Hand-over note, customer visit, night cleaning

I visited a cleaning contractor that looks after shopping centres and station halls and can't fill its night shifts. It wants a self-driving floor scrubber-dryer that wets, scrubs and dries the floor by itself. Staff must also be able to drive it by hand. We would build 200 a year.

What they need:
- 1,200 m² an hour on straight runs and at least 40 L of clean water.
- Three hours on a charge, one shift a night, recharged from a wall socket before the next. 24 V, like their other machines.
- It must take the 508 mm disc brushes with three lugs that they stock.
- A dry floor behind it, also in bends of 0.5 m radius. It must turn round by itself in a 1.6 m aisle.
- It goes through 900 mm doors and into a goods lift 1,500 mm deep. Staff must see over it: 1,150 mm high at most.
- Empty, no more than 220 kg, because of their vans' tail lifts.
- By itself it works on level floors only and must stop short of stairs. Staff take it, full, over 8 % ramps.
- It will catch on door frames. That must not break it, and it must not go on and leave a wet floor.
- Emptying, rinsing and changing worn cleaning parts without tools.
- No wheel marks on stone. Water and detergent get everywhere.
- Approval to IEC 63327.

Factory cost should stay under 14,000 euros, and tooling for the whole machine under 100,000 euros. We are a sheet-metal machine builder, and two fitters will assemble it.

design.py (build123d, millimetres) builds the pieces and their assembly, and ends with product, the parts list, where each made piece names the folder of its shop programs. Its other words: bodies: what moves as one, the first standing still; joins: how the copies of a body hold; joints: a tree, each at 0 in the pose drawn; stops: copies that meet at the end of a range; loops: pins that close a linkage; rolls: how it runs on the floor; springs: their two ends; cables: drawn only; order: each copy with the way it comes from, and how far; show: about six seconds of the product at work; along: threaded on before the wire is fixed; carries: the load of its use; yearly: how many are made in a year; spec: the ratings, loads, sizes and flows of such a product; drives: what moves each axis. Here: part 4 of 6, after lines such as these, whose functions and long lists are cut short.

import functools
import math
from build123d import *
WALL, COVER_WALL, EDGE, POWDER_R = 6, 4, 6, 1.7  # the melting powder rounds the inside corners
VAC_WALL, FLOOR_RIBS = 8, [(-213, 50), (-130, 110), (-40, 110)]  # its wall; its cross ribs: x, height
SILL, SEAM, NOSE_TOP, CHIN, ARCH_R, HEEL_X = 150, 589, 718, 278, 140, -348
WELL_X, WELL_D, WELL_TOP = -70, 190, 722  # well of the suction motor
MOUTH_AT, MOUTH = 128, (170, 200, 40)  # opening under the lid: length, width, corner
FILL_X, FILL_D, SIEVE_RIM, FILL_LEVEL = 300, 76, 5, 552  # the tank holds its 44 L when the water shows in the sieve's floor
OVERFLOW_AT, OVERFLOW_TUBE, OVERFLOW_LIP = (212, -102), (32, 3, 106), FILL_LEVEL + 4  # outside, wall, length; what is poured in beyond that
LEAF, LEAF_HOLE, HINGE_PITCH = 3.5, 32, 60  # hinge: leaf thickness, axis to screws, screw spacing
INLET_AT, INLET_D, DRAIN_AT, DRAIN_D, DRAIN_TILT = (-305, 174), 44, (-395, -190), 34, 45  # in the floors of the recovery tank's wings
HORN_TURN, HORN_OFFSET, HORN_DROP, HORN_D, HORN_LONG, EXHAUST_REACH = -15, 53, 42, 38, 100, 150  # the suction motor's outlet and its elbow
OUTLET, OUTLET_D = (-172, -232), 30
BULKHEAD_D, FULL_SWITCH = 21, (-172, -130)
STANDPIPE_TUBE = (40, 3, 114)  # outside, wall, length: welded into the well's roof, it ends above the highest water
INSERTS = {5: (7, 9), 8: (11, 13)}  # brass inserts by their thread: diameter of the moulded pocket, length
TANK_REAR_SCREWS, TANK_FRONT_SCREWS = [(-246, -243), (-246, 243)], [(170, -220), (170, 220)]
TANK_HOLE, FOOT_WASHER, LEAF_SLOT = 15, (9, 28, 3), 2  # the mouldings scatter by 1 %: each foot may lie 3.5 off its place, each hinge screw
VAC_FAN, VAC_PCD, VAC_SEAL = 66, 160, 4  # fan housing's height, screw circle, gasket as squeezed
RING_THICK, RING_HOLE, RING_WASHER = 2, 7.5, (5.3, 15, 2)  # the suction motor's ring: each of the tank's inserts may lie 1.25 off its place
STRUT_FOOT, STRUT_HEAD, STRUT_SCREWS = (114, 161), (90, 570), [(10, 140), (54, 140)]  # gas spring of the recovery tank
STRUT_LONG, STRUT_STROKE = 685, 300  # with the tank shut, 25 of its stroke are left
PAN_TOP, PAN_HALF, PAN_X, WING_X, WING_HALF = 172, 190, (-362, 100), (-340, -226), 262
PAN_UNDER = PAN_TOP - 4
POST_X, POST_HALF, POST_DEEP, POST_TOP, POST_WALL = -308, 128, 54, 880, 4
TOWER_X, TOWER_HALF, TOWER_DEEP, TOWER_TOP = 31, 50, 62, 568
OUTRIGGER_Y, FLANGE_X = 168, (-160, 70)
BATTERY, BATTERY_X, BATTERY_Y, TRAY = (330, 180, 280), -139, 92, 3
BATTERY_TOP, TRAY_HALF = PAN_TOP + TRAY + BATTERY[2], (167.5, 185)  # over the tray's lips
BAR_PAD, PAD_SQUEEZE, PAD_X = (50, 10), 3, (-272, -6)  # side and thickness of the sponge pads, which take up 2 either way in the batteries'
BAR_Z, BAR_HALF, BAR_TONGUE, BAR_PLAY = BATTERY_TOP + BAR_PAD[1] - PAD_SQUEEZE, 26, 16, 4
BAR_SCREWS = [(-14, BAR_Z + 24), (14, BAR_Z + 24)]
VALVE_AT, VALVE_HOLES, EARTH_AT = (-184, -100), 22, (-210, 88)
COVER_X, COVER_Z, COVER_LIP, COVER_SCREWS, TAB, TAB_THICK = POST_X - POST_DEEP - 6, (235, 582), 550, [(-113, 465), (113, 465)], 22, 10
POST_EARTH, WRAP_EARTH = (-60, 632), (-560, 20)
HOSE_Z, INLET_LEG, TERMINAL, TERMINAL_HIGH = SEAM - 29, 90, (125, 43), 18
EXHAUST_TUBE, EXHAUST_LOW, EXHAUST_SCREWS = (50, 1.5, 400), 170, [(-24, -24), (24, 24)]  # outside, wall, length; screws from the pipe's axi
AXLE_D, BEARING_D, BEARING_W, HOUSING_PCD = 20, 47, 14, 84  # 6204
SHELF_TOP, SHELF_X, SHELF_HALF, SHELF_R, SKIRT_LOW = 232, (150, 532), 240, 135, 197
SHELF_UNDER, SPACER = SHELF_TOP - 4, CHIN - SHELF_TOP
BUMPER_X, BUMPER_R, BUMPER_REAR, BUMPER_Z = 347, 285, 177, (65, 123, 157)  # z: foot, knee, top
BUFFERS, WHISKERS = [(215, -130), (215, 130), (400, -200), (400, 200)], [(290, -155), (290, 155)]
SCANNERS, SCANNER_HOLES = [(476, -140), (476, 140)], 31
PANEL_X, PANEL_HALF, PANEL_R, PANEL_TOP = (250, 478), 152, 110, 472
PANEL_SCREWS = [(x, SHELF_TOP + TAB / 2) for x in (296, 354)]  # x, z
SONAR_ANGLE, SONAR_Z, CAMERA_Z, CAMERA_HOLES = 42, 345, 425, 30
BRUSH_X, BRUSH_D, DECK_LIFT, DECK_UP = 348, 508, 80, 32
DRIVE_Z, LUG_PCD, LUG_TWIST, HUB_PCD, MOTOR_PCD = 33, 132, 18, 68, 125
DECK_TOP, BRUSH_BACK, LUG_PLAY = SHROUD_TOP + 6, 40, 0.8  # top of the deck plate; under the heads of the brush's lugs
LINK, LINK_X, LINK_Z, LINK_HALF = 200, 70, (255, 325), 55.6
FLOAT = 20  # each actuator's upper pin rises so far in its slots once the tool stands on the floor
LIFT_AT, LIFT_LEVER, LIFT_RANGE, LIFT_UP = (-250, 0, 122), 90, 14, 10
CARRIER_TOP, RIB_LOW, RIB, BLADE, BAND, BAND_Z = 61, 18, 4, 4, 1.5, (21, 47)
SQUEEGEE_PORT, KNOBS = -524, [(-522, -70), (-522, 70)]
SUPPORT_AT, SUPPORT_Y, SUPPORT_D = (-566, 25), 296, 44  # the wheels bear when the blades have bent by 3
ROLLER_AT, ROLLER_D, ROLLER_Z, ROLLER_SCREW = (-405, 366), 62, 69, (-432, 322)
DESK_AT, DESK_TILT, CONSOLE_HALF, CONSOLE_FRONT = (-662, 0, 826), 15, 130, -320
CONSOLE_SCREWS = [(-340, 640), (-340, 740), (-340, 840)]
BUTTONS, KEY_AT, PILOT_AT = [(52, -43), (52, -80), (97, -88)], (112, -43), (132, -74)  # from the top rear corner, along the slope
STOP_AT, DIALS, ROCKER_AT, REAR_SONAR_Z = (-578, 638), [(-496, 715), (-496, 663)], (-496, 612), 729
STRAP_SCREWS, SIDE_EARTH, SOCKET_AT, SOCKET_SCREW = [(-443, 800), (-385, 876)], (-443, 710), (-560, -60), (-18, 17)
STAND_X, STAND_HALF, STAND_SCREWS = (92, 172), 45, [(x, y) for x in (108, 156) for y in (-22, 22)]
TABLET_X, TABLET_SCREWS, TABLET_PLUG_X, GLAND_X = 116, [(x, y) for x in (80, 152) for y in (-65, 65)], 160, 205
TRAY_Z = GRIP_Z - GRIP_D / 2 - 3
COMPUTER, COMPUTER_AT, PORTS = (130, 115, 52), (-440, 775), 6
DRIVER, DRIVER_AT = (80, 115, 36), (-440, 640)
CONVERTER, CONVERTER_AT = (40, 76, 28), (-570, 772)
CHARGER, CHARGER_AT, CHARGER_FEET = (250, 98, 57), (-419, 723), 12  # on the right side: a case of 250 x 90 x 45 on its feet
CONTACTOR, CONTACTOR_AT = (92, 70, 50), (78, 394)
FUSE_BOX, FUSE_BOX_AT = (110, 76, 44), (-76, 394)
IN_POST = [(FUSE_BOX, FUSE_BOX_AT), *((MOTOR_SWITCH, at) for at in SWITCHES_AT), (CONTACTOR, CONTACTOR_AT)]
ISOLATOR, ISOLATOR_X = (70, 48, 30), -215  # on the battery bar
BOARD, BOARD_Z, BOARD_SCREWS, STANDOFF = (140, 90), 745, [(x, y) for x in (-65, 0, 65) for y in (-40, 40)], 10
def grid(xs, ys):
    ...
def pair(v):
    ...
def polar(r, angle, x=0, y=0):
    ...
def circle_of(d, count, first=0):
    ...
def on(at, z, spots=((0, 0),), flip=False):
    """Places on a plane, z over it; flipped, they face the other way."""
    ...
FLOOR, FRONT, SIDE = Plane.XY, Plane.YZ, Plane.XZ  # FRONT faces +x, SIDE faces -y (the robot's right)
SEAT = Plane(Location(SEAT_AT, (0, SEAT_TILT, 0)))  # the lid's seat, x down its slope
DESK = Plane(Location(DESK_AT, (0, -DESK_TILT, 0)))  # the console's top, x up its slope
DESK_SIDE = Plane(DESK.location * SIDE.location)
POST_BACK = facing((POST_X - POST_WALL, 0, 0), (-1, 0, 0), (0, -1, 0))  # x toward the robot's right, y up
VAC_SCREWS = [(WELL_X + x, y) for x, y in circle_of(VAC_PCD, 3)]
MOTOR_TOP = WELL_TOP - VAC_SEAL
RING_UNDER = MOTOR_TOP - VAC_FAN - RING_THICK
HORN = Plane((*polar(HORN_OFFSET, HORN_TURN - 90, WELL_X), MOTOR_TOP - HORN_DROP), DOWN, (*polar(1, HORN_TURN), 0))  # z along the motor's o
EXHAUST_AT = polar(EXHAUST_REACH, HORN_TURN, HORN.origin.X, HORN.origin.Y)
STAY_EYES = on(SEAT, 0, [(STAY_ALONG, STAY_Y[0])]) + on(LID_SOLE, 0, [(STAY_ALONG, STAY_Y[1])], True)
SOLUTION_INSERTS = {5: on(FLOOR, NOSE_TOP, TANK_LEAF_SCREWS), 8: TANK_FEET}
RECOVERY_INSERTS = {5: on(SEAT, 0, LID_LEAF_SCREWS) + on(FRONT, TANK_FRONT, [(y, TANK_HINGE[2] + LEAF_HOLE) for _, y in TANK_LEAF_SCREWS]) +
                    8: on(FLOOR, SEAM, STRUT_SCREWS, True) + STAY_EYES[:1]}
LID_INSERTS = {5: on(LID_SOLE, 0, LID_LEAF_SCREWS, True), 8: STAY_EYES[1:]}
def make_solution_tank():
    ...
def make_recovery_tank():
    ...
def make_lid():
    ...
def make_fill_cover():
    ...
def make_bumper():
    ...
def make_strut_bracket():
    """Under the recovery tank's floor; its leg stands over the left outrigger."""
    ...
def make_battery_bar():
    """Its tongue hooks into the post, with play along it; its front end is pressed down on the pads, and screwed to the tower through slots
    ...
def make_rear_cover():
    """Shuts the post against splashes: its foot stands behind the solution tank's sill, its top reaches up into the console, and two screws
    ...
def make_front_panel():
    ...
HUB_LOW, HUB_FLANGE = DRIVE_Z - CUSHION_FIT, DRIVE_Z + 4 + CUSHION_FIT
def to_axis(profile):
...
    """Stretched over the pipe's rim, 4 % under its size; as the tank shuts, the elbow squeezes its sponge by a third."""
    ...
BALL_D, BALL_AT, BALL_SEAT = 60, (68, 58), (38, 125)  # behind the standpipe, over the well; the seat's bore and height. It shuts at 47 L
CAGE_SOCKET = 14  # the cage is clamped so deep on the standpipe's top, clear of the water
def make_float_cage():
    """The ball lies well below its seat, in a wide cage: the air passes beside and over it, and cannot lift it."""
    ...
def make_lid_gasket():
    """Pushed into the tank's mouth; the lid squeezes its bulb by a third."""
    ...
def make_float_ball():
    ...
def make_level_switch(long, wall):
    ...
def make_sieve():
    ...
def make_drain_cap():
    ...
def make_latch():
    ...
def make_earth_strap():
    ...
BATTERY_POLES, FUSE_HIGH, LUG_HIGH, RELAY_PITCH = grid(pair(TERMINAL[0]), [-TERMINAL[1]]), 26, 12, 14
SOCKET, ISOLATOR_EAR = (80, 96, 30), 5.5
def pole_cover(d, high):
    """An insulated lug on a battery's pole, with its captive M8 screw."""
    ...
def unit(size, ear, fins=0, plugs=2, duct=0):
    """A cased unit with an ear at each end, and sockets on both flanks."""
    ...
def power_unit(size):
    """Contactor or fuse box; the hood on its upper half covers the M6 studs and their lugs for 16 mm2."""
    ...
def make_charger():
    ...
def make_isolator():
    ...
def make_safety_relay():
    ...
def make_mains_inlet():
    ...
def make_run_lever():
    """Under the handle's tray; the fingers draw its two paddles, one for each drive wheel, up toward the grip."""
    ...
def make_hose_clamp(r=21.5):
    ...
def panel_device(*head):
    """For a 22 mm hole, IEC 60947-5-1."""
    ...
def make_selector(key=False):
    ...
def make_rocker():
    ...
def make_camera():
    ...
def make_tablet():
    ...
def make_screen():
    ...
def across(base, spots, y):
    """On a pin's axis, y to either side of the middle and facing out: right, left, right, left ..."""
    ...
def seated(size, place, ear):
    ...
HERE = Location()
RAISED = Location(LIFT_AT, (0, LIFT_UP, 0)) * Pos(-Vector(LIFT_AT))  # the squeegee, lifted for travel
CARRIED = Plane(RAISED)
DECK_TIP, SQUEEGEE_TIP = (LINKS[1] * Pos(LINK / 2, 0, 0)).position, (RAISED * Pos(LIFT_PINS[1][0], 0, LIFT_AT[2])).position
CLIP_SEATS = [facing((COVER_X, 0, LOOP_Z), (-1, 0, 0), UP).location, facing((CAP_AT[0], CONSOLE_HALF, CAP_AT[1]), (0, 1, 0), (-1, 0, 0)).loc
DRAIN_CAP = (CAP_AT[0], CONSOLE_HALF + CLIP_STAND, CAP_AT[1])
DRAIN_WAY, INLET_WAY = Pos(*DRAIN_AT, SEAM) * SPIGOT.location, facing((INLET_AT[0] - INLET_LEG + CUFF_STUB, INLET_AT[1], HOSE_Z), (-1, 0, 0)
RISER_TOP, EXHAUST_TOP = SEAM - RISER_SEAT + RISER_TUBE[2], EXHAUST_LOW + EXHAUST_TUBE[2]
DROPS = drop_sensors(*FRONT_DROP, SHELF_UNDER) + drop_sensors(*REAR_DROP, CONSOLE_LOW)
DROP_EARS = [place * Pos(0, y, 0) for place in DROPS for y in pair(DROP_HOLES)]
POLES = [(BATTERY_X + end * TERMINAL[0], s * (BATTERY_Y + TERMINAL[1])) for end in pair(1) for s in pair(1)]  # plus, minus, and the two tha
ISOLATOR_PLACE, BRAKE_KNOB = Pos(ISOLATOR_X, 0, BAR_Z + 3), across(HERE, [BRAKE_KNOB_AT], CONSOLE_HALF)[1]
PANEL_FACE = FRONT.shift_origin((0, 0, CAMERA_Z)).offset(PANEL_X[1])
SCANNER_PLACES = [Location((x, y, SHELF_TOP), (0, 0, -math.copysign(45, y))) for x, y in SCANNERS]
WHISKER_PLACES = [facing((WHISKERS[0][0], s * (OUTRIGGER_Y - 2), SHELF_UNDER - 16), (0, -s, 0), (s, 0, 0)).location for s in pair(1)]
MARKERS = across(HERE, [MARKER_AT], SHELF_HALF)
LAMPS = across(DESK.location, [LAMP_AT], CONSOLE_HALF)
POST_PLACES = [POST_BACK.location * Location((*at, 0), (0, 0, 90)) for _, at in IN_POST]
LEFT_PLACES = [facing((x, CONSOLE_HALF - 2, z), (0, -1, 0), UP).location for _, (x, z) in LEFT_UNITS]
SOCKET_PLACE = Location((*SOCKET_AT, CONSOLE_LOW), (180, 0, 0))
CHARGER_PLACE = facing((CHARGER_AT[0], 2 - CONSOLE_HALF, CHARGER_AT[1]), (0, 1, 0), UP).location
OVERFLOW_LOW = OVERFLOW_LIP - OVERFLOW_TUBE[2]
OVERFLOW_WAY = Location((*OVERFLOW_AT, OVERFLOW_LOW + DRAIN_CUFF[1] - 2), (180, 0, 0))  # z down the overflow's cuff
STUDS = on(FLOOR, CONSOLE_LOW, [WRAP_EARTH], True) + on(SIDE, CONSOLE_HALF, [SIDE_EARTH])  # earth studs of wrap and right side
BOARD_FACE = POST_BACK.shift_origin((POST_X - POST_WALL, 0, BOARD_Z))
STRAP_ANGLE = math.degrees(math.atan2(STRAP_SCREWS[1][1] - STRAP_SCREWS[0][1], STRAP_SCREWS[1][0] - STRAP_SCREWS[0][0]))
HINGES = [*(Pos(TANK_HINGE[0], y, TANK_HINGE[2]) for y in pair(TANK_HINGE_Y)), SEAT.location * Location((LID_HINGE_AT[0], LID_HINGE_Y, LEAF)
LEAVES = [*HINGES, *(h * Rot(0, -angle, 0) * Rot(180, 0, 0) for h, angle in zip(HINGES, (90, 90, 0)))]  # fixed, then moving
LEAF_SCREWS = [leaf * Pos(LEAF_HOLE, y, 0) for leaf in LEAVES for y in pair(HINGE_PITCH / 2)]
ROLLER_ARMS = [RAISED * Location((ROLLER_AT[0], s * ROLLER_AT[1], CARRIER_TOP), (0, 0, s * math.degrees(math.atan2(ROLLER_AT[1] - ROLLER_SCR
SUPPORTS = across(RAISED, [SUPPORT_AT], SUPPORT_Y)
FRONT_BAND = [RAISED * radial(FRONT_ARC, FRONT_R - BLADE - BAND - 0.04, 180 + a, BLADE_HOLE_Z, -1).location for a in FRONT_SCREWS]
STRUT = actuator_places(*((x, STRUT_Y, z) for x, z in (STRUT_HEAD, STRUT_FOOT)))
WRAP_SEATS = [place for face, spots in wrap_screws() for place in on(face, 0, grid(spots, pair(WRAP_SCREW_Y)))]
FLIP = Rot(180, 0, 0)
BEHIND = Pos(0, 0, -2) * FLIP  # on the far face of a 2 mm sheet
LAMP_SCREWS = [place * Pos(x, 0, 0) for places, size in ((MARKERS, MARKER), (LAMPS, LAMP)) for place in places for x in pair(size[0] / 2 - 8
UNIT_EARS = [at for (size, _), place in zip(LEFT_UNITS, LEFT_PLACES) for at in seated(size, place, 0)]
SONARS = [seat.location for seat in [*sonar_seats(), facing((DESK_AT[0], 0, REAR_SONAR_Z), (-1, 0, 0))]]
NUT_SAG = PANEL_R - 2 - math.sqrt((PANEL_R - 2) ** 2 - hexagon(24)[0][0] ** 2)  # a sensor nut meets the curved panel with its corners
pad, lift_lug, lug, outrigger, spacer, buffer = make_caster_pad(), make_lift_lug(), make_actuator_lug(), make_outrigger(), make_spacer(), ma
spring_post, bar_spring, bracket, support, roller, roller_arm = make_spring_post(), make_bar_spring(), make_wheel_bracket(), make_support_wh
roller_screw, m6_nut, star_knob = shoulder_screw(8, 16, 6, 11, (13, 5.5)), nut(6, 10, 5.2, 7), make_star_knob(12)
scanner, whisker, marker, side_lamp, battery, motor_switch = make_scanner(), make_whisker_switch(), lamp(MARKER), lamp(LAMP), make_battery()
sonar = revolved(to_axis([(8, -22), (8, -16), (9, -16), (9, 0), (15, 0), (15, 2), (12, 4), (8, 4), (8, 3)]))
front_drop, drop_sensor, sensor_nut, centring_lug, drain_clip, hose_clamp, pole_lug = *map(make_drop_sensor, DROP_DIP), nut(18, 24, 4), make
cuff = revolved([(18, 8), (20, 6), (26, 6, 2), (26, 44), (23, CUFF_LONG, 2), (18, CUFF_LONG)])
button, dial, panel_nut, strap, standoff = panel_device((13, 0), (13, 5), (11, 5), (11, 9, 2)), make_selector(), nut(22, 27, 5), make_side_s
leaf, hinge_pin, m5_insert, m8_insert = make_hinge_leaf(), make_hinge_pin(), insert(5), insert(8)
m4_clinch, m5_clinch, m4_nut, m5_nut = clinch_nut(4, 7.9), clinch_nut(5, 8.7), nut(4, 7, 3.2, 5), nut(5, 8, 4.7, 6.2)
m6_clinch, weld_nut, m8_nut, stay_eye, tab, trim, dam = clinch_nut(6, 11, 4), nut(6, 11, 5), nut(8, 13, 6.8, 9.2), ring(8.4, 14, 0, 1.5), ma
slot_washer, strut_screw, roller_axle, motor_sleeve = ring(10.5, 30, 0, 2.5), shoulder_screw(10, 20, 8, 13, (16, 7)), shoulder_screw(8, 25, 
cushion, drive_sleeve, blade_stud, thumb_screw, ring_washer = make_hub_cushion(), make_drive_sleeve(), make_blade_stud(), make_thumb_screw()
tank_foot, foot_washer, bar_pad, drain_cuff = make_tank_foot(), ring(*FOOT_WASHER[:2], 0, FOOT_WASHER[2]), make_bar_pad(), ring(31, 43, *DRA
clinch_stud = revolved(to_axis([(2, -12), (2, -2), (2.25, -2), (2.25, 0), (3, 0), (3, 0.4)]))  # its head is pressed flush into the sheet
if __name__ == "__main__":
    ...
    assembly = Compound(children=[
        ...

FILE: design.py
        RAISED * Pos(SQUEEGEE_PORT, 0, CARRIER_TOP) * make_port(),  # Port-1
        *[RAISED * Pos(0, y, 0) * bracket for y in pair(SUPPORT_Y + 1.5)],  # Wheel bracket
        RAISED * make_rear_blade(),  # Rear blade-1
        RAISED * make_front_blade(),  # Front blade-1
        RAISED * make_long_band(),  # Long band-1
        RAISED * make_short_band(),  # Short band-1
        RAISED * make_front_band(),  # Front band-1
        RAISED * make_latch(),  # Latch-1
        *[place * thumb_screw for place in FRONT_BAND],  # Band screw
        *[place * Pos(0, 0, -15.8) * support for place in SUPPORTS],  # Support wheel
        *[place * Location((0, 0, -16), (180, 0, 0)) * roller_screw for place in SUPPORTS],  # Roller screw
        *[place * Pos(0, 0, 3) * m6_nut for place in SUPPORTS],  # Lock nut
        *[place * roller_arm for place in ROLLER_ARMS],  # Roller arm
        *[place * Pos(-ROLLER_SPAN, 0, 7) * screw("ISO4762", 5, 16) for place in ROLLER_ARMS],  # Arm screw
        *[place * Location((-ROLLER_SPAN, 0, -3), (180, 0, 0)) * m5_nut for place in ROLLER_ARMS],  # Arm nut
        *[place * Pos(0, 0, ROLLER_Z - CARRIER_TOP + 0.2) * roller for place in ROLLER_ARMS],  # Roller
        *[place * Pos(0, 0, 25) * roller_axle for place in ROLLER_ARMS],  # Roller axle
        *[place * Pos(0, 0, -3) * FLIP * weld_nut for place in ROLLER_ARMS],  # Weld nut
        RAISED * make_trap(),  # Trap-1
        RAISED * TRAP_FOOT.location * hose_clamp,  # Trap clamp-1
        *[place * cuff for place in (RAISED * CUFF.location, INLET_WAY)],  # Hose cuff

        *[place * scanner for place in SCANNER_PLACES],  # Laser scanner
        *[place * Pos(x, 0, 4) * screw("ISO7380", 4, 8) for place in SCANNER_PLACES for x in pair(SCANNER_HOLES)],  # Scanner screw
        *[place * whisker for place in WHISKER_PLACES],  # Bumper switch
        *[place * Pos(x, 0, 20) * screw("ISO4762", 4, 25) for place in WHISKER_PLACES for x in pair(10)],  # Switch screw
        *[place * marker for place in MARKERS],  # Marker lamp
        *[place * Pos(0, 0, 4) * screw("ISO7380", 4, 10) for place in LAMP_SCREWS],  # Lamp screw
        *[place * BEHIND * m4_clinch for place in LAMP_SCREWS],  # Lamp nut
        *[place * front_drop for place in DROPS[:2]],  # Front drop sensor
        *[place * drop_sensor for place in DROPS[2:]],  # Drop sensor
        *[place * Pos(0, 0, 4) * screw("ISO7380", 4, 8) for place in DROP_EARS[:4]],  # Sensor screw
        *[place * spacer for place in on(FLOOR, SHELF_UNDER - SPACER, BUFFERS)],  # Spacer
        *[place * tank_foot for place in on(FLOOR, SHELF_TOP, TANK_FRONT_SCREWS)],  # Tank foot
        *[place * buffer for place in on(FLOOR, BUMPER_Z[2], BUFFERS)],  # Buffer
        *[place * screw("ISO4762", 8, 60) for place in on(FLOOR, SHELF_TOP, BUFFERS)],  # Spacer screw
        HERE * make_bumper(),  # Bumper-1
        *[place * screw("ISO7380", 8, 12) for place in on(FLOOR, BUMPER_Z[2] - COVER_WALL, BUFFERS, True)],  # Bumper screw
        HERE * make_front_panel(),  # Front panel-1
        *[place * screw("ISO7380", 5, 8) for place in across(HERE, PANEL_SCREWS, PANEL_HALF)],  # Panel screw
        PANEL_FACE.offset(-2).location * make_camera(),  # Depth camera-1
        *[place * screw("ISO7380", 4, 8) for place in on(PANEL_FACE, 0, grid(pair(CAMERA_HOLES), [0]))],  # Camera screw
        *[place * sonar for place in SONARS],  # Sonar
        *[place * BEHIND * Pos(0, 0, sag) * sensor_nut for place, sag in zip(SONARS, (NUT_SAG, NUT_SAG, 0))],  # Sensor nut

        Location((*VALVE_AT, PAN_UNDER), (180, 0, 0)) * make_valve(),  # Solution valve-1
        *[Location((VALVE_AT[0] + x, VALVE_AT[1], PAN_UNDER - 4), (180, 0, 0)) * screw("ISO4762", 4, 8) for x in pair(VALVE_HOLES)],  # Valve screw
        Location((*EARTH_AT, PAN_UNDER), (0, 180, 0)) * make_earth_strap(),  # Antistatic strap-1
        Location((*EARTH_AT, PAN_UNDER - 3), (180, 0, 0)) * screw("ISO7380", 4, 8),  # Earth screw-1
        on(POST_BACK, 0, [POST_EARTH])[0] * screw("ISO7380", 4, 8),  # Earth screw-2
        POST_PLACES[0] * power_unit(FUSE_BOX),  # Fuse box-1
        *[place * motor_switch for place in POST_PLACES[1:3]],  # Motor switch
        POST_PLACES[3] * power_unit(CONTACTOR),  # Contactor-1
        *[at * screw("ISO4762", 4, 8) for (size, _), place in zip(IN_POST, POST_PLACES) for at in seated(size, place, 4)],  # Unit screw
        *[place * standoff for place in on(BOARD_FACE, 0, BOARD_SCREWS)],  # Standoff
        BOARD_FACE.offset(STANDOFF).location * make_io_board(),  # IO board-1

        *[place * screw("ISO4762", 3, 6) for place in on(BOARD_FACE, STANDOFF + 1.6, BOARD_SCREWS)],  # Board screw
        HERE * make_rear_cover(),  # Rear cover-1
        *[place * screw("ISO7380", 5, 8) for place in on(FRONT, COVER_X, COVER_SCREWS, True) + across(HERE, CONSOLE_SCREWS, POST_HALF + 2)],  # Cover screw
        *[place * FLIP * m5_clinch for place in across(HERE, CONSOLE_SCREWS, POST_HALF - POST_WALL)],  # Post nut
        *[place * drain_clip for place in CLIP_SEATS],  # Drain clip
        *[place * Pos(0, 0, 5) * screw("ISO4762", 5, 10) for place in CLIP_SEATS],  # Clip screw
        CLIP_SEATS[0] * BEHIND * m5_clinch,  # Sheet nut-1
        Pos(DRAIN_CAP) * make_drain_cap(),  # Drain cap-1
        Pos(*EXHAUST_AT, EXHAUST_LOW) * make_exhaust_pipe(),  # Exhaust pipe-1
        Pos(*EXHAUST_AT, PAN_TOP) * make_exhaust_foot(),  # Exhaust foot-1
        *[Pos(*EXHAUST_AT, 0) * place * screw("ISO7380", 5, 8) for place in on(FLOOR, PAN_TOP + 3, EXHAUST_SCREWS)],  # Exhaust screw
        Pos(*EXHAUST_AT, EXHAUST_TOP) * make_exhaust_seal(),  # Exhaust seal-1

        HERE * make_solution_tank(),  # Solution tank-1
        *[place * m8_insert for place in SOLUTION_INSERTS[8]],  # Tank insert
        *[place * foot_washer for place in on(FLOOR, PAN_UNDER, TANK_REAR_SCREWS, True) + on(FLOOR, SHELF_UNDER, TANK_FRONT_SCREWS, True)],  # Foot washer
        *[place * screw("ISO4762", 8, 20) for place in on(FLOOR, PAN_UNDER - FOOT_WASHER[2], TANK_REAR_SCREWS, True)],  # Rear foot screw
        *[place * screw("ISO4762", 8, 65) for place in on(FLOOR, SHELF_UNDER - FOOT_WASHER[2], TANK_FRONT_SCREWS, True)],  # Front foot screw
        Pos(*OVERFLOW_AT, OVERFLOW_LOW) * make_overflow_pipe(),  # Overflow pipe-1
        Pos(OUTLET[0], -OUTLET[1], SILL) * tank_seal(WALL),  # Small tank seal-1
        Pos(*OUTLET, SILL) * make_tank_boss(),  # Tank boss-1
        Pos(*OUTLET, SILL) * make_strainer(),  # Strainer-1
        Pos(*OUTLET, SILL) * make_strainer_cap(),  # Strainer cap-1
        Pos(OUTLET[0], -OUTLET[1], SILL) * make_level_switch(90, WALL),  # Empty switch-1
        Pos(FILL_X, 0, NOSE_TOP) * make_sieve(),  # Fill sieve-1
        HERE * make_fill_cover(),  # Fill cover-1
        *[Location((BATTERY_X, s * BATTERY_Y, PAN_TOP + TRAY), (0, 0, 90 + 90 * s)) * battery for s in pair(1)],  # Battery
        Pos(*POLES[0], BATTERY_TOP + TERMINAL_HIGH) * pole_cover(34, FUSE_HIGH),  # Main fuse-1
        *[place * pole_lug for place in on(FLOOR, BATTERY_TOP + TERMINAL_HIGH, POLES[1:])],  # Pole lug
        HERE * make_battery_bar(),  # Battery bar-1
        *[Pos(x, 0, BAR_Z) * bar_pad for x in PAD_X],  # Bar pad
        ISOLATOR_PLACE * make_isolator(),  # Isolator-1
        *[place * screw("ISO4762", 4, 8) for place in seated(ISOLATOR, ISOLATOR_PLACE, ISOLATOR_EAR)],  # Unit screw
        *[place * screw("ISO4762", 6, 12) for place in on(FRONT, TOWER_X - 3, BAR_SCREWS, True)],  # Bar screw
        *[place * m6_clinch for place in on(FRONT, TOWER_X + 4, BAR_SCREWS)],  # Bar nut

        HERE * make_console_right(),  # Console right-1
        HERE * make_console_left(),  # Console left-1
        HERE * make_console_wrap(),  # Console wrap-1
        *[place * screw("ISO7380", 4, 6) for place in WRAP_SEATS],  # Wrap screw
        *[place * Pos(0, 0, -2) * BEHIND * m4_clinch for place in WRAP_SEATS],  # Wrap nut
        HERE * make_switch_plate(),  # Switch plate-1
        HERE * make_dial_plate(),  # Dial plate-1
        on(DESK_SIDE, CONSOLE_HALF + 2, BUTTONS)[0] * button,  # Reset button-1
        on(DESK_SIDE, CONSOLE_HALF + 2, BUTTONS)[1] * button,  # Pause button-1
        on(DESK_SIDE, CONSOLE_HALF + 2, BUTTONS)[2] * button,  # Start button-1
        on(DESK_SIDE, CONSOLE_HALF + 2, [KEY_AT])[0] * make_selector(True),  # Key switch-1
        on(DESK_SIDE, CONSOLE_HALF + 2, [PILOT_AT])[0] * revolved(to_axis([(3, -18), (3, -12), (4, -12), (4, 0), (5.5, 0), (5.5, 3, 2)])),  # Pilot lamp-1
        on(DESK_SIDE, CONSOLE_HALF - 2, [PILOT_AT], True)[0] * nut(8, 13, 4),  # Pilot nut-1
        *[place * dial for place in on(SIDE, CONSOLE_HALF + 2, DIALS)],  # Dial
        on(SIDE, CONSOLE_HALF + 2, [ROCKER_AT])[0] * make_rocker(),  # Rocker-1
        on(SIDE, CONSOLE_HALF, [STOP_AT])[0] * panel_device((36, 0), (36, 14, 4), (14, 18)),  # Stop switch-1
        on(SIDE, CONSOLE_HALF, [STOP_AT])[0] * revolved(to_axis([(12, 18), (12, 26), (33, 28), (33, 40, 6), (14, 46, 20)])),  # Stop head-1
        *[place * panel_nut for place in on(DESK_SIDE, CONSOLE_HALF - 2, [*BUTTONS, KEY_AT], True) + on(SIDE, CONSOLE_HALF - 2, [*DIALS, STOP_AT], True) + [BRAKE_KNOB * BEHIND]],  # Panel nut
        BRAKE_KNOB * panel_device((14, 0), (14, 4), (6, 5), (6, 16), (17, 18), (17, 28, 5)),  # Brake knob-1
        *[place * side_lamp for place in LAMPS],  # Signal lamp
        *[place * Rot(0, 0, -s * STRAP_ANGLE) * strap for place, s in zip(across(HERE, STRAP_SCREWS[:1], CONSOLE_HALF), pair(1))],  # Side strap
        *[place * screw("ISO7380", 5, 10) for place in across(HERE, STRAP_SCREWS, CONSOLE_HALF + 4)],  # Strap screw
        *[place * BEHIND * m5_clinch for place in across(HERE, STRAP_SCREWS, CONSOLE_HALF) + CLIP_SEATS[1:]],  # Sheet nut
        LEFT_PLACES[0] * unit(COMPUTER, 4, 9, PORTS, 6),  # Computer-1
        LEFT_PLACES[1] * unit(DRIVER, 4, 9, 3),  # Traction driver-1
        LEFT_PLACES[2] * unit(CONVERTER, 4, 5),  # Converter-1
        LEFT_PLACES[3] * make_safety_relay(),  # Safety relay-1
        SOCKET_PLACE * make_mains_inlet(),  # Mains inlet-1
        SOCKET_PLACE * on(SIDE, 4 - SOCKET[1] / 2, [SOCKET_SCREW], True)[0] * screw("ISO7380", 4, 8),  # Inlet screw-1
        *[place * screw("ISO7380", 4, 12) for place in [at * BEHIND for at in UNIT_EARS] + seated(SOCKET, SOCKET_PLACE, 4) + [at * Pos(0, 0, 4) for at in DROP_EARS[4:]] + STUDS],  # Console screw
        *[place * m4_nut for place in [at * Pos(0, 0, 4) for at in UNIT_EARS] + [at * BEHIND for at in seated(SOCKET, SOCKET_PLACE, 0) + DROP_EARS[4:] + STUDS[:1]]],  # Console nut
        STUDS[1] * BEHIND * ring(4.3, 8, 0, 0.5),  # Earth washer-1
        STUDS[1] * BEHIND * Pos(0, 0, 0.5) * m4_nut,  # Console nut-16
        CHARGER_PLACE * make_charger(),  # Charger-1
        *[place * BEHIND * clinch_stud for place in seated(CHARGER, CHARGER_PLACE, 0)],  # Charger stud
        *[place * m4_nut for place in seated(CHARGER, CHARGER_PLACE, 4)],  # Console nut
        DESK.location * make_handle_stand(),  # Handle stand-1
        DESK.location * make_handle_tray(),  # Handle tray-1
        DESK.location * make_handle(),  # Handle-1
        *[place * screw("ISO4762", 5, 12) for place in on(DESK, -2, STAND_SCREWS, True)],  # Stand screw
        *[place * m5_nut for place in on(DESK, 3, STAND_SCREWS)],  # Stand nut
        DESK.location * Pos(TABLET_X, 0, TRAY_Z + 3) * make_tablet(),  # Touch panel-1
        DESK.location * Pos(TABLET_X, 0, TRAY_Z + 3) * make_screen(),  # Touch screen-1
        *[place * screw("ISO7380", 4, 8) for place in on(DESK, TRAY_Z, TABLET_SCREWS[2:], True)],  # Tablet screw
        DESK.location * make_run_lever(),  # Run lever-1
        *[place * screw("ISO7380", 4, 12) for place in on(DESK, TRAY_Z - 4, TABLET_SCREWS[:2], True)],  # Lever screw
        DESK.location * Pos(GLAND_X, 0, 0) * revolved([(5, -4), (8.8, -4), (8.8, -2), (8.1, -2), (8.1, 0), (14, 0), (13, 8), (8, 20), (5, 20)]),  # Grommet-1

        HERE * make_recovery_tank(),  # Recovery tank-1
        *[place * Pos(0, 0, -LEAF) * m5_insert for place in LEAF_SCREWS],  # Hinge insert
        *[place * m5_insert for place in on(FLOOR, WELL_TOP, VAC_SCREWS, True)],  # Motor insert
        Pos(WELL_X, 0, WELL_TOP - 6) * make_motor_gasket(),  # Motor gasket-1
        Pos(WELL_X, 0, MOTOR_TOP) * make_suction_motor(),  # Suction motor-1
        HORN.offset(EXHAUST_REACH).location * quarter_bend(43, HORN_D - 1, 28, EXHAUST_REACH - HORN_LONG + 20, HORN.origin.Z - EXHAUST_TOP - 8),  # Exhaust elbow-1
        *[place * hose_clamp for place in (HORN.offset(HORN_LONG - 17).location * Rot(0, 0, 180), *(way * Pos(0, 0, DRAIN_CUFF[0] + 2) for way in (DRAIN_WAY, OVERFLOW_WAY)))],  # Hose clamp
        *[place * motor_sleeve for place in on(FLOOR, MOTOR_TOP - VAC_FAN, VAC_SCREWS)],  # Motor sleeve
        Pos(WELL_X, 0, RING_UNDER) * make_motor_ring(),  # Motor ring-1
        *[place * ring_washer for place in on(FLOOR, RING_UNDER, VAC_SCREWS, True)],  # Ring washer
        *[place * screw("ISO4762", 5, 80) for place in on(FLOOR, RING_UNDER - RING_WASHER[2], VAC_SCREWS, True)],  # Ring screw
        Pos(WELL_X, 0, WELL_TOP) * make_standpipe(),  # Standpipe-1
        Location((WELL_X, 0, WELL_TOP + STANDPIPE_TUBE[2] - CAGE_SOCKET - 2), (0, 0, 180)) * make_hose_clamp(STANDPIPE_TUBE[0] / 2 + 3),  # Cage clamp-1
        Pos(WELL_X, 0, WELL_TOP) * make_float_cage(),  # Float cage-1
        Pos(WELL_X - BALL_AT[0], 0, WELL_TOP + BALL_AT[1]) * make_float_ball(),  # Float ball-1
        Pos(*INLET_AT, SEAM) * make_elbow(),  # Tank elbow-1
        Pos(*INLET_AT, SEAM - RISER_SEAT) * make_riser(),  # Riser-1
        Location((*INLET_AT, RISER_TOP + BEND_R), (0, 0, 180)) * quarter_bend(46, RISER_TUBE[0] - 0.08, BEND_R, BEND_R + BEND_SEAT, BEND_R + 2),  # Inlet bend-1
        Pos(*DRAIN_AT, SEAM) * make_drain_spigot(),  # Drain spigot-1
        *[place * drain_cuff for place in (DRAIN_WAY, OVERFLOW_WAY)],  # Drain cuff
        Pos(*FULL_SWITCH, SEAM) * tank_seal(VAC_WALL),  # Long tank seal-1
        Pos(*FULL_SWITCH, SEAM) * make_level_switch(240, VAC_WALL),  # Full switch-1
        SEAT.location * Pos(MOUTH_AT, 0, 0) * make_lid_gasket(),  # Lid gasket-1
        HERE * make_lid(),  # Lid-1
        *[place * leaf for place in LEAVES[:2] + LEAVES[3:]],  # Hinge leaf
        LEAVES[2] * make_hinge_leaf(True),  # Hinge stop leaf-1
        *[place * Rot(90, 0, 0) * hinge_pin for place in HINGES],  # Hinge pin
        *[place * screw("ISO10642", 5, 12) for place in LEAF_SCREWS],  # Hinge screw
        *[place * m8_insert for place in RECOVERY_INSERTS[8] + LID_INSERTS[8]],  # Tank insert
        *[place * stay_eye for place in STAY_EYES],  # Stay eye
        *[place * Pos(0, 0, 1.5) * screw("ISO7380", 8, 12) for place in STAY_EYES],  # Stay screw
        HERE * make_strut_bracket(),  # Strut bracket-1
        *[place * screw("ISO4762", 8, 16) for place in on(FLOOR, SEAM - 4, STRUT_SCREWS, True)],  # Tank screw
        STRUT[0].location * make_gas_spring(),  # Gas spring-1
        STRUT[1].location * make_gas_rod(),  # Gas rod-1
        *[place * strut_screw for place in on(SIDE, 22 - OUTRIGGER_Y, [STRUT_FOOT, STRUT_HEAD])],  # Strut screw
        *[place * m8_nut for place in on(SIDE, -2 - OUTRIGGER_Y, [STRUT_FOOT, STRUT_HEAD], True)],  # Strut nut
    ])


# ---------------------------------------------------------------- product
def made(material, finish, *names, **more):
    return {n: {"folder": n.lower().replace(" ", "_"), "material": material, "finish": finish, **more} for n in names}


def bought(what, finish, grams, *names, **more):
    return {n: {"bought": what, "finish": finish, "grams": grams, **more} for n in names}


def standard(what, *names):
    return {n: {"bought": what, "finish": "stainless steel"} for n in names}


def thread(d, z0, z1, spots=((0, 0),), male=False, pitch=None):
    return [{"male": male, "d": d, "pitch": pitch or PITCHES[d], "from": [x, y, z0], "to": [x, y, z1]} for x, y in spots]


def c(name, first=1, last=None, step=1):
    """Copies of a piece, by their numbers."""
    return [f"{name}-{k}" for k in range(first, (last or first) + 1, step)]


def one(*names):
    return [f"{n}-1" for n in names]


def joined(how, others, to):
    return [[n, t, how] for n, t in zip(others, [to] * len(others) if isinstance(to, str) else to)]


def put(way, travel, copies, **more):
    return {"put": copies, "from": list(way), "travel": travel, **more}


def each(way, travel, copies):
    return [put(way, travel, [n]) for n in copies]


def sides(travel, name, first, last):
    """Copies that alternate right and left, each from its own side."""
    return [put(way, travel, c(name, first + k, last, 2)) for k, way in enumerate((RIGHT, LEFT))]


def group(name, first, *steps):
    return {"group": name, "steps": [{"put": first}, *steps]}


def hinge(name, parent, moves, at, axis, **more):
    return {"name": name, "type": "hinge", "on": parent, "moves": moves, "at": list(at), "axis": list(axis), **more}


def raised(x, y, z):
    return spot(CARRIED, x, y, z)


def cable(d, finish, *points):
    """Straight runs with rounded corners, through (x, y, z) on the frame or (body, x, y, z)."""
    bodies, spots = zip(*((p[0], Vector(p[1:])) if isinstance(p[0], str) else ("frame", Vector(p)) for p in points))
    runs = [b - a for a, b in zip(spots, spots[1:])]
    ways = [run.normalized() for run in runs]
    turns = [0, *(math.tan(math.radians(a.get_angle(b)) / 2) for a, b in zip(ways, ways[1:])), 0]
    through = [[bodies[0], list(spots[0]), list(ways[0])]]
    for k in range(1, len(runs)):
        radius = min(5 * d, *((runs[i].length - 1) / (turns[i] + turns[i + 1] or 1) for i in (k - 1, k)))
        through += [[bodies[k], list(spots[k] + way * radius * turns[k] * s), list(way)] for s, way in zip(pair(1) if turns[k] else [0], ways[k - 1:])]
    return {"d": d, "finish": finish, "through": [*through, [bodies[-1], list(spots[-1]), list(ways[-1])]]}


def spot(at, x, y, z):
    return tuple(at.from_local_coords((x, y, z)))


RIGHT, LEFT, AFT, FORE = (0, -1, 0), (0, 1, 0), (-1, 0, 0), (1, 0, 0)
OVER, UNDER = CARRIED.z_dir, -CARRIED.z_dir  # square to the raised squeegee
STEEL, STRONG_STEEL, STAINLESS, ACETAL = "mild steel S235", "structural steel S355", "stainless steel 304", "acetal (POM)"
DARK, BLACK, TAN = "#45474c paint", "black plastic", "#e0b84a rubber"
TRACTION = "geared motor with hollow shaft, brushless 24 V 200 W, 30:1, with spring brake (17 N m at the output), hand release and two-channel 500 line encoder"
BRUSH_DRIVE = "planetary geared motor 24 V 550 W, 15:1, sealed output"
SQUEEGEE_DRIVE = "linear actuator 24 V 750 N, self-locking to 2500 N, with end switches"
DECK_DRIVE = f"{SQUEEGEE_DRIVE} and potentiometer"
FLOAT_VALVE, STRAINER = "ball float valve with mesh screen and socket for 40 mm pipe", "line strainer G1/2 with cock, push-in socket for 12 mm tube"
GAS_SPRING = f"gas spring 18/8, 150 N, {STRUT_LONG} long, {STRUT_STROKE} stroke, with eyes"
CASTER, WHEEL = "swivel plate caster 100 mm", "non-marking wheel 230 x 60, bore 20 with keyway"
M22, CAP_THREAD = {"threads": thread(22, 0, -16, male=True)}, {"d": 38, "pitch": 2, "from": [-16, 0, -45], "to": [-8, 0, -45]}
DECK_LOW, DECK_HIGH = (math.dist(DECK_EYE[::2], polar(LINK / 2, a, LINK_X, LINK_Z[1])) - (Vector(DECK_EYE) - DECK_TIP).length for a in pair(math.degrees(math.asin(DECK_LIFT / 2 / LINK))))
SQUEEGEE_LOW, SQUEEGEE_HIGH = (math.dist(SQUEEGEE_EYE[::2], polar(LIFT_LEVER, 180 - a, *LIFT_AT[::2])) - (Vector(SQUEEGEE_EYE) - SQUEEGEE_TIP).length for a in (0, LIFT_RANGE))
DECK_PRESS, SQUEEGEE_PRESS = 12, 4  # stroke beyond the touch of the floor: it bends bristles and blades, takes up their wear and lifts the pins in their slots
DECK_WORK = 9  # the potentiometer stops the deck's actuator here, with its pin in the middle of the slots: the brush follows the floor 20 up or down
DECK_DOWN, SQUEEGEE_DOWN = {"deck lift": round(DECK_LOW, 1)}, {"squeegee lift": round(SQUEEGEE_LOW, 1)}
HANGING = {"deck float.slide": 0, "squeegee float.slide": 0}
PRESSING = {"deck float.slide": FLOAT / 2, "deck lift": round(DECK_LOW + DECK_WORK, 1), "squeegee float.slide": 3, "squeegee lift": round(SQUEEGEE_LOW + 3, 1)}

PIECES = {
    **made("HDPE", "#f4f6f8 plastic", "Solution tank", "Recovery tank"),
    **made("HDPE", "#3a3c48 plastic", "Lid", "Fill cover"),
    **made("ABS", "#55565a plastic", "Bumper"),
    **made(STEEL, DARK, "Caster pad", "Lift lug", "Centring lug", "Tower", "Post", "Actuator lug", "Shelf", "Shelf skirt", "Battery tray", "Battery bar",
           "Deck plate", "Deck lug", "Deck link", "Console right", "Console left", "Side strap", "Cover tab", "Strut bracket"),
    **made(STRONG_STEEL, DARK, "Pan", "Cross member", "Outrigger"), **made(STRONG_STEEL, "black paint", "Lift arm", "Swing arm"),
    **made(STEEL, "black paint", "Handle", "Handle tray", "Handle stand"),
    **made(STEEL, "#cfcdbd paint", "Rear cover"),
    **made(STEEL, "zinc steel", "Motor ring"), **made(STRONG_STEEL, "zinc steel", "Pitch bracket"),
    **made("aluminium 5052-H32", "#66686a paint", "Front panel"),
    **made("aluminium 5052-H32", "#6d7688 paint", "Shroud"),
    **made("aluminium 5052-H32", "white paint", "Switch plate", "Dial plate"),
    **made("aluminium 6061-T6", "anodised aluminium", "Bearing housing", "Brush hub", "Spacer", "Tank foot"),
    **made("stainless steel 303", "stainless steel", "Axle", "Centring bar", "Clevis pin", "Float pin", "Spring post", "Stop collar"),
    **made("alloy steel 42CrMo4", "zinc steel", "Pivot pin"),
    **made(STAINLESS, "stainless steel", "Drive plate", "Front band", "Console wrap", "Centring spring", "Deck spring", "Bar spring", "Motor sleeve",
           "Exhaust pipe", "Exhaust foot", "Drive sleeve", "Hub washer", "Blade stud"),
    **made(STAINLESS, "stainless steel", "Long band", "Short band", flexible=True),
    **made(STAINLESS, DARK, "Squeegee top", "Rear rib", "Front rib", "Port", "Wheel bracket"),
    **made(ACETAL, "white plastic", "Pin sleeve", "Swing bush", "Roller", "Lug catch"),
    **made("phosphor bronze", "bronze", "Thrust washer"),
    **made(ACETAL, "#9a9ca0 plastic", "Support wheel"),
    **made("rubber NR", TAN, "Rear blade", "Front blade", "Dam"),
    **made("rubber EPDM", "#eceadf rubber", "Splash skirt"),
    **made("rubber EPDM", "black rubber", "Hub cushion"),
    **made("foam", "black foam", "Motor gasket", "Bar pad"),
    **made("HDPE", "#eceef6 plastic", "Trap"),
    **made("PA12", BLACK, "Roller arm"),
    **made("HDPE", BLACK, "Riser", "Standpipe", "Overflow pipe"),
    **made("FR4", "green", "IO board"),

    **bought(TRACTION, "#8d9094 paint", 5200, "Traction motor", material="aluminium A380", threads=thread(8, -4, -20, circle_of(HOUSING_PCD, 4, 45))),
    **bought(TRACTION, "steel", 330, "Traction output"),
    **bought(BRUSH_DRIVE, "black paint", 9500, "Brush motor", threads=thread(8, DECK_TOP, DECK_TOP + 13, circle_of(MOTOR_PCD, 4, 45))),
    **bought(BRUSH_DRIVE, "steel", 230, "Brush shaft", threads=thread(8, HUB_LOW + 1, HUB_LOW + 19)),
    **bought(DECK_DRIVE, "aluminium", 900, "Deck actuator"), **bought(DECK_DRIVE, "anodised aluminium", 150, "Deck rod"),
    **bought(SQUEEGEE_DRIVE, "aluminium", 880, "Squeegee actuator"), **bought(SQUEEGEE_DRIVE, "anodised aluminium", 150, "Squeegee rod"),
    **bought(GAS_SPRING, "black paint", 230, "Gas spring"), **bought(GAS_SPRING, "chrome", 150, "Gas rod"),
    **bought("two-stage bypass suction motor 24 V 500 W, tangential outlet", "zinc steel", 2300, "Suction motor"),
    **bought(WHEEL, "#9da3aa plastic", 1000, "Wheel centre", material="PA6-GF30"), **bought(WHEEL, "#85878a rubber", 700, "Tyre", material="rubber"),
    **bought(CASTER, "zinc steel", 420, "Caster plate"), **bought(CASTER, "zinc steel", 650, "Caster fork"), **bought(CASTER, "#d6cfa0 plastic", 250, "Caster wheel"),
    **bought("disc brush 508 mm, nylon, three lugs", "#e6e4da plastic", 2600, "Brush", material="PP"),
    **standard("BEARING 6204", "Bearing outer ring", "Bearing inner ring"),
    **bought("shaft seal 25 x 40 x 7", "black rubber", 12, "Shaft seal", material="rubber NBR"),
    **bought("circlip DIN 471 20 x 1.2", "blackened steel", 2, "Circlip"),
    **bought("parallel key DIN 6885 A 6 x 6 x 25", "steel", 7, "Key"),
    **bought("polymer flange bush 10 x 12 x 5", "#d9c98a plastic", 1, "Pivot bush", material=ACETAL),
    "E-clip": {"bought": "DIN6799 8", "flexible": True},
    **bought("washer 8.4 x 36 x 3", "#e8e2c0 paint", 22, "End washer"), **bought("washer 13 x 37 x 3", "stainless steel", 22, "Swing washer"),
    **bought("washer ISO 7093 10.5 x 30 x 2.5", "stainless steel", 12, "Slot washer"), **bought("washer ISO 7094 9 x 28 x 3", "stainless steel", 13, "Foot washer"),
    **bought("washer DIN 7349 5.3 x 15 x 2", "stainless steel", 2.4, "Ring washer"),
    **bought("knurled thumb screw DIN 653 M4 x 10, nickel-plated brass", "nickel", 7, "Band screw", material="brass C360", threads=thread(4, 0, -10, male=True)),
    **bought("self-clinching flush stud M4 x 12", DARK, 1.3, "Charger stud", material=STAINLESS, threads=thread(4, -2, -12, male=True)),
    **bought("serrated washer DIN 6798 A 4.3", "stainless steel", 0.2, "Earth washer"),  # its teeth bite through the paint
    **bought("shoulder screw ISO 7379 12 x 12, M10", "stainless steel", 36, "Swing screw", threads=thread(10, -12, -28, male=True)),
    **bought("shoulder screw ISO 7379 8 x 16, M6", "stainless steel", 14, "Roller screw", threads=thread(6, -16, -27, male=True)),
    **bought("shoulder screw ISO 7379 8 x 25, M6", "stainless steel", 18, "Roller axle", threads=thread(6, -25, -36, male=True)),
    **bought("shoulder screw ISO 7379 10 x 20, M8", "stainless steel", 29, "Strut screw", threads=thread(8, -20, -33, male=True)),
    **bought("star knob 36, M6 x 12", BLACK, 20, "Star knob", threads=thread(6, 0, -12, male=True)), **bought("weld nut DIN 929 M6", "stainless steel", 3, "Weld nut", threads=thread(6, 0, 5)),
    **bought("wire rope eye 8", "stainless steel", 1.2, "Stay eye"), **bought("worm-drive hose clamp 32-50", "stainless steel", 16, "Trap clamp", "Hose clamp", "Cage clamp"),
    **bought("push-on edge trim for 4 mm sheet", "black rubber", 6, "Edge trim", material="rubber"),
    **bought("waisted rubber buffer 25 x 25, 40 Shore A, M8 both ends", "black rubber", 24, "Buffer", threads=thread(8, 0, 10) + thread(8, 25, 13)),
    **bought("knurled heat-set brass insert M8 x 13, 11.5 over the knurl", "brass", 5, "Tank insert", material="brass C360", threads=thread(8, 0, -INSERTS[8][1])),
    **bought("knurled heat-set brass insert M5 x 9, 7.5 over the knurl", "brass", 2, "Hinge insert", "Motor insert", material="brass C360", threads=thread(5, 0, -INSERTS[5][1])),
    **bought("hexagon standoff M3 x 10, male-female", "brass", 2, "Standoff", threads=thread(3, 0, -6, male=True) + thread(3, STANDOFF, 3)),
    **bought("hinge leaf 90 x 42 with countersunk slots", "stainless steel", 100, "Hinge leaf"), **bought("hinge leaf 90 x 42 with countersunk slots and 110 degree stop", "stainless steel", 110, "Hinge stop leaf"),
    **bought("knurled hinge pin 3.5 x 90", "stainless steel", 7, "Hinge pin"),
    **bought("band clamp 530 x 12 with hand latch", "stainless steel", 140, "Skirt clamp", flexible=True),
    **bought("draw latch with hook", "stainless steel", 45, "Latch"),
    **bought("antistatic strap", "black rubber", 15, "Antistatic strap", material="rubber"),
    **bought("cable grommet 16", "black rubber", 4, "Grommet", material="rubber"), **bought("cable grommet 20", "black rubber", 2, "Pan grommet", material="rubber"),
    **bought("push-in tank seal 21 for a 6 mm wall", "black rubber", 2, "Small tank seal", material="rubber EPDM"),
    **bought("push-in tank seal 21 for an 8 mm wall", "black rubber", 2, "Long tank seal", material="rubber EPDM"),
    **bought("push-on edge seal with sponge bulb", "black rubber", 90, "Lid gasket", material="rubber EPDM"),
    **bought("hose cuff 38", "#565c66 rubber", 70, "Hose cuff", material="rubber"), **bought("hose cuff 32", "#eef0f0 rubber", 20, "Drain cuff", material="rubber EPDM"),
    **bought("rubber elbow 38, 90 degrees", "black rubber", 65, "Exhaust elbow", material="rubber EPDM"), **bought("push-on sponge seal for 50 mm pipe", "black foam", 8, "Exhaust seal", material="foam"),
    **bought(STRAINER, "#dcdcc8 plastic", 110, "Strainer", material="PP", threads=[*thread(G_HALF, -WELD_FLANGE, 7, male=True, pitch=G_PITCH), {"male": False, **CAP_THREAD}]),
    **bought(STRAINER, "#d8c000 plastic", 35, "Strainer cap", material="PP", threads=[{"male": True, **CAP_THREAD}]),
    **bought("solenoid valve 24 V 8 W, push-in sockets for 12 mm tube", BLACK, 220, "Solution valve", material="PA6"),
    **bought("bulkhead nozzle M12 x 1.5, push-fit for 12 mm tube", "nickel", 24, "Nozzle", threads=thread(12, 0, -10, male=True)),
    **bought("weld-on tank boss G1/2", "white plastic", 8, "Tank boss", material="HDPE", threads=thread(G_HALF, -WELD_FLANGE, 8, pitch=G_PITCH)),
    **bought("weld-on tank elbow 38", "white plastic", 80, "Tank elbow", material="HDPE"), **bought("weld-on hose spigot 32, 45 degrees", "white plastic", 30, "Drain spigot", material="HDPE"),
    **bought("socket bend 40, 90 degrees", BLACK, 28, "Inlet bend", material="HDPE"),
    **bought(FLOAT_VALVE, BLACK, 190, "Float cage", material="PP"), **bought(FLOAT_VALVE, "white plastic", 45, "Float ball"),
    **bought("filler sieve 76 x 170", "grey plastic", 90, "Fill sieve", material="PP"),
    **bought("drain hose cap 32", BLACK, 40, "Drain cap", material="PP"), **bought("pipe clip 38", BLACK, 12, "Drain clip", material="PP"),
    **bought("float level switch 24 V, short stem", "white plastic", 30, "Empty switch", material="PP"), **bought("float level switch 24 V, long stem", "white plastic", 40, "Full switch", material="PP"),
    **bought("LiFePO4 battery 12.8 V 200 Ah with protection circuit and thermistor", "#3d4a63 plastic", 24000, "Battery", threads=thread(8, BATTERY[2] + TERMINAL_HIGH, BATTERY[2] + 4, BATTERY_POLES)),

    **bought("sealed on-board charger 24 V 13 A with interlock contact", "aluminium", 1500, "Charger"),
    **bought("mains inlet box with filter and fuse", "#55565a plastic", 250, "Mains inlet", threads=[{"male": False, "d": 4, "pitch": PITCHES[4], **{end: [SOCKET_SCREW[0], SOCKET[1] / 2 - y, SOCKET_SCREW[1]] for end, y in (("from", 4), ("to", 14))}}]),
    **bought("covered terminal fuse 100 A, M8", "red plastic", 70, "Main fuse", threads=thread(8, 0, -10, male=True)), **bought("covered battery terminal M8", BLACK, 30, "Pole lug", threads=thread(8, 0, -10, male=True)),
    **bought("two-pole battery isolator 150 A", "#c8281e plastic", 220, "Isolator"), **bought("covered fuse box with minus bar, 3 x 40 A, 20 A, 10 A, 5 A", BLACK, 320, "Fuse box"),
    **bought("two-pole contactor 24 V 100 A with mirror contact", BLACK, 550, "Contactor"),
    **bought("two-pole motor relay 24 V with 40 A circuit breaker", BLACK, 220, "Motor switch"),
    **bought("fanless navigation computer 12 V 20 W with gyro, CAN and two Ethernet ports", "aluminium", 950, "Computer"),
    **bought("two-channel brushless driver 24 V 2 x 20 A with two-channel safe torque off and separate logic supply", "#2f3f6a paint", 420, "Traction driver"),
    **bought("converter 24 V to 12 V 60 W", "aluminium", 140, "Converter"),
    **bought("configurable two-channel safety controller 24 V, 30 inputs, 6 outputs of 2 A, speed and direction monitor for two encoders, data port", "yellow plastic", 520, "Safety relay"),
    **bought("laser scanner 24 V 3 W, 270 degrees, with two-channel field outputs and Ethernet port for its scans", "#4a4844 plastic", 160, "Laser scanner"),
    **bought("depth camera 5 V USB", BLACK, 75, "Depth camera", threads=thread(4, 0, -8, grid(pair(CAMERA_HOLES), [0]))),
    **bought("ultrasonic sensor M18, 10 to 30 V, with range and switch output", "#2b2b2b plastic", 20, "Sonar", threads=thread(18, 0, -16, male=True)),
    **bought("flat inductive sensor 24 V, 5 mm range, sealed", BLACK, 8, "Squeegee sensor"),
    **bought("optical drop sensor 24 V, 1 m range, looking 17 degrees down, on while it sees the floor", BLACK, 40, "Front drop sensor"),
    **bought("optical drop sensor 24 V, 1 m range, on while it sees the floor", BLACK, 40, "Drop sensor"), **bought("sensor nut M18 x 1", "nickel", 6, "Sensor nut", threads=thread(18, 0, 4)),
    **bought("whisker limit switch 24 V, two normally closed contacts", BLACK, 45, "Bumper switch"),
    **bought("amber LED lamp 24 V 1 W, 70 x 24", "#f08a10 plastic", 20, "Marker lamp"), **bought("amber LED lamp 24 V 2 W, 125 x 36", "#ffb010 plastic", 45, "Signal lamp"),
    **bought("push button 22 mm, yellow", "#ffe010 plastic", 30, "Reset button", **M22), **bought("push button 22 mm, red", "#e03818 plastic", 30, "Pause button", **M22),
    **bought("push button 22 mm, green", "#d8ece4 plastic", 30, "Start button", **M22), **bought("key switch 22 mm", "chrome", 50, "Key switch", **M22),
    **bought("potentiometer dial 22 mm", "#d8d8d8 plastic", 30, "Dial", **M22), **bought("switch nut M22 x 1.5", BLACK, 3, "Panel nut", threads=thread(22, 0, 5)),
    **bought("hold-to-run switch 24 V with two paddles, two channels each", BLACK, 120, "Run lever"), **bought("locking pull knob 22 mm for a Bowden cable, with switch", BLACK, 60, "Brake knob", **M22),
    **bought("pilot lamp 24 V, 8 mm", "#b8bcc0 plastic", 3, "Pilot lamp", threads=thread(8, 0, -12, male=True, pitch=0.75)),
    **bought("rocker switch 24 V, snap-in 20 x 20", BLACK, 8, "Rocker", material="PA6"),
    **bought("emergency stop, two channels, twist release", "#f5d810 plastic", 70, "Stop switch", **M22), **bought("emergency stop, two channels, twist release", "#f04a14 plastic", 30, "Stop head"),
    **bought("touch panel 7 inch 12 V", "#2c2c30 plastic", 450, "Touch panel", threads=thread(4, 0, 8, [(x - TABLET_X, y) for x, y in TABLET_SCREWS])),
    **bought("touch panel 7 inch 12 V", "#c4c2cc plastic", 40, "Touch screen"),

    # Screws of wheels, casters, drives, brush hub, rollers and spring posts go in with medium thread locker
    **standard("ISO4762 M8x25", "Housing screw"), **standard("ISO4762 M8x60", "Spacer screw"), **standard("ISO4762 M8x16", "Tank screw"),
    **standard("ISO4762 M8x20", "Rear foot screw"), **standard("ISO4762 M8x65", "Front foot screw"), **standard("ISO4762 M6x25", "Hub screw"), **standard("ISO4762 M6x20", "Collar screw"),
    **standard("ISO4017 M8x16", "End screw"), **standard("ISO4017 M8x12", "Caster screw"), **standard("ISO7380 M8x16", "Motor screw"), **standard("ISO7380 M8x12", "Bumper screw", "Stay screw"),
    **standard("ISO4762 M6x12", "Bar screw"), **standard("ISO4762 M6x10", "Post screw"), **standard("ISO4762 M6x65", "Pitch bolt"),
    **standard("ISO4762 M5x10", "Clip screw"), **standard("ISO4762 M5x16", "Arm screw"),
    **standard("ISO4762 M5x12", "Stand screw"), **standard("ISO4762 M5x80", "Ring screw"),
    **standard("ISO7380 M5x10", "Strap screw"), **standard("ISO7380 M5x8", "Panel screw", "Cover screw", "Exhaust screw"), **standard("ISO10642 M5x12", "Hinge screw"),
    **standard("ISO7380 M4x8", "Scanner screw", "Camera screw", "Tablet screw", "Earth screw", "Sensor screw", "Inlet screw", "Catch screw"), **standard("ISO7380 M4x6", "Wrap screw"),
    **standard("ISO7380 M4x10", "Lamp screw"), **standard("ISO7380 M4x12", "Console screw", "Lever screw"),
    **standard("ISO4762 M4x25", "Switch screw"), **standard("ISO4762 M4x8", "Unit screw", "Valve screw"), **standard("ISO4762 M3x6", "Board screw"), **standard("ISO4762 M3x8", "Watch screw"),
    **standard("ISO7040 M10", "Swing nut"), **standard("ISO7040 M6", "Lock nut"), **standard("ISO7040 M5", "Arm nut", "Stand nut"), **standard("ISO7040 M8", "Strut nut"), **standard("ISO10511 M4", "Console nut"),
    **standard("ISO4035 M8x0.75", "Pilot nut"), **standard("ISO4035 M12x1.5", "Nozzle nut"),
    **standard("CLINCH M4", "Lamp nut", "Wrap nut"), **standard("CLINCH M5", "Sheet nut", "Post nut"), **standard("CLINCH M6", "Bar nut", "Pitch nut"),
}

BODIES = {
    "frame": one("Pan"),
    **{f"{side} wheel": [*(f"{n}-{k}" for n in ("Traction output", "Axle", "Wheel centre", "Tyre", "End washer", "End screw")), *(p for n in ("Key", "Circlip", "Bearing inner ring") for p in c(n, 2 * k - 1, 2 * k))]
       for k, side in ((1, "right"), (2, "left"))},
    **{f"{side} {n.lower()}": c(n, k) for n in ("Caster fork", "Caster wheel", "Support wheel", "Roller") for k, side in ((1, "right"), (2, "left"))},
    "lower link": [*c("Deck link"), *c("Pivot bush", 1, 4)],
    "upper link": [*c("Deck link", 2), *c("Pivot bush", 5, 10), *c("Pivot pin", 5), *c("E-clip", 9, 10), *c("Pin sleeve", 1, 2)],
    "deck": [*one("Deck plate", "Brush motor", "Shroud", "Splash skirt", "Skirt clamp", "Nozzle", "Nozzle nut"), *c("Deck lug", 1, 2), *c("Motor screw", 1, 4), *c("Pivot pin", 2, 4, 2), *c("E-clip", 3, 4), *c("E-clip", 7, 8)],
    "brush": [*one("Brush shaft", "Brush hub", "Drive plate", "Lug catch", "Hub washer", "Brush"), *c("Hub screw", 1, 4), *c("Drive sleeve", 1, 4), *c("Hub cushion", 1, 2), *c("Catch screw", 1, 3), "End screw-3"],
    "deck pin": ["Float pin-1", *c("E-clip", 15, 16)], "squeegee pin": ["Clevis pin-1", "E-clip-17", *c("Slot washer", 1, 2)], "gas rod": one("Gas rod"), "gas spring": one("Gas spring"),
    "centring bar": ["Centring bar-1", *c("E-clip", 18, 19)],
    "deck actuator": one("Deck actuator"), "deck rod": one("Deck rod"), "squeegee actuator": one("Squeegee actuator"), "squeegee rod": one("Squeegee rod"),
    "lift arm": [*one("Lift arm", "Swing screw", "Swing nut", "Swing washer", "Thrust washer"), *c("Pivot bush", 11, 14), "Pivot pin-7", *c("E-clip", 13, 14), *c("Pin sleeve", 3, 4), "Spring post-2", "Post screw-1"],
    "swing arm": one("Swing arm", "Swing bush", "Spring post", "Stop collar", "Collar screw", "Star knob", "Pitch nut", "Pitch bolt", "Lock nut"),
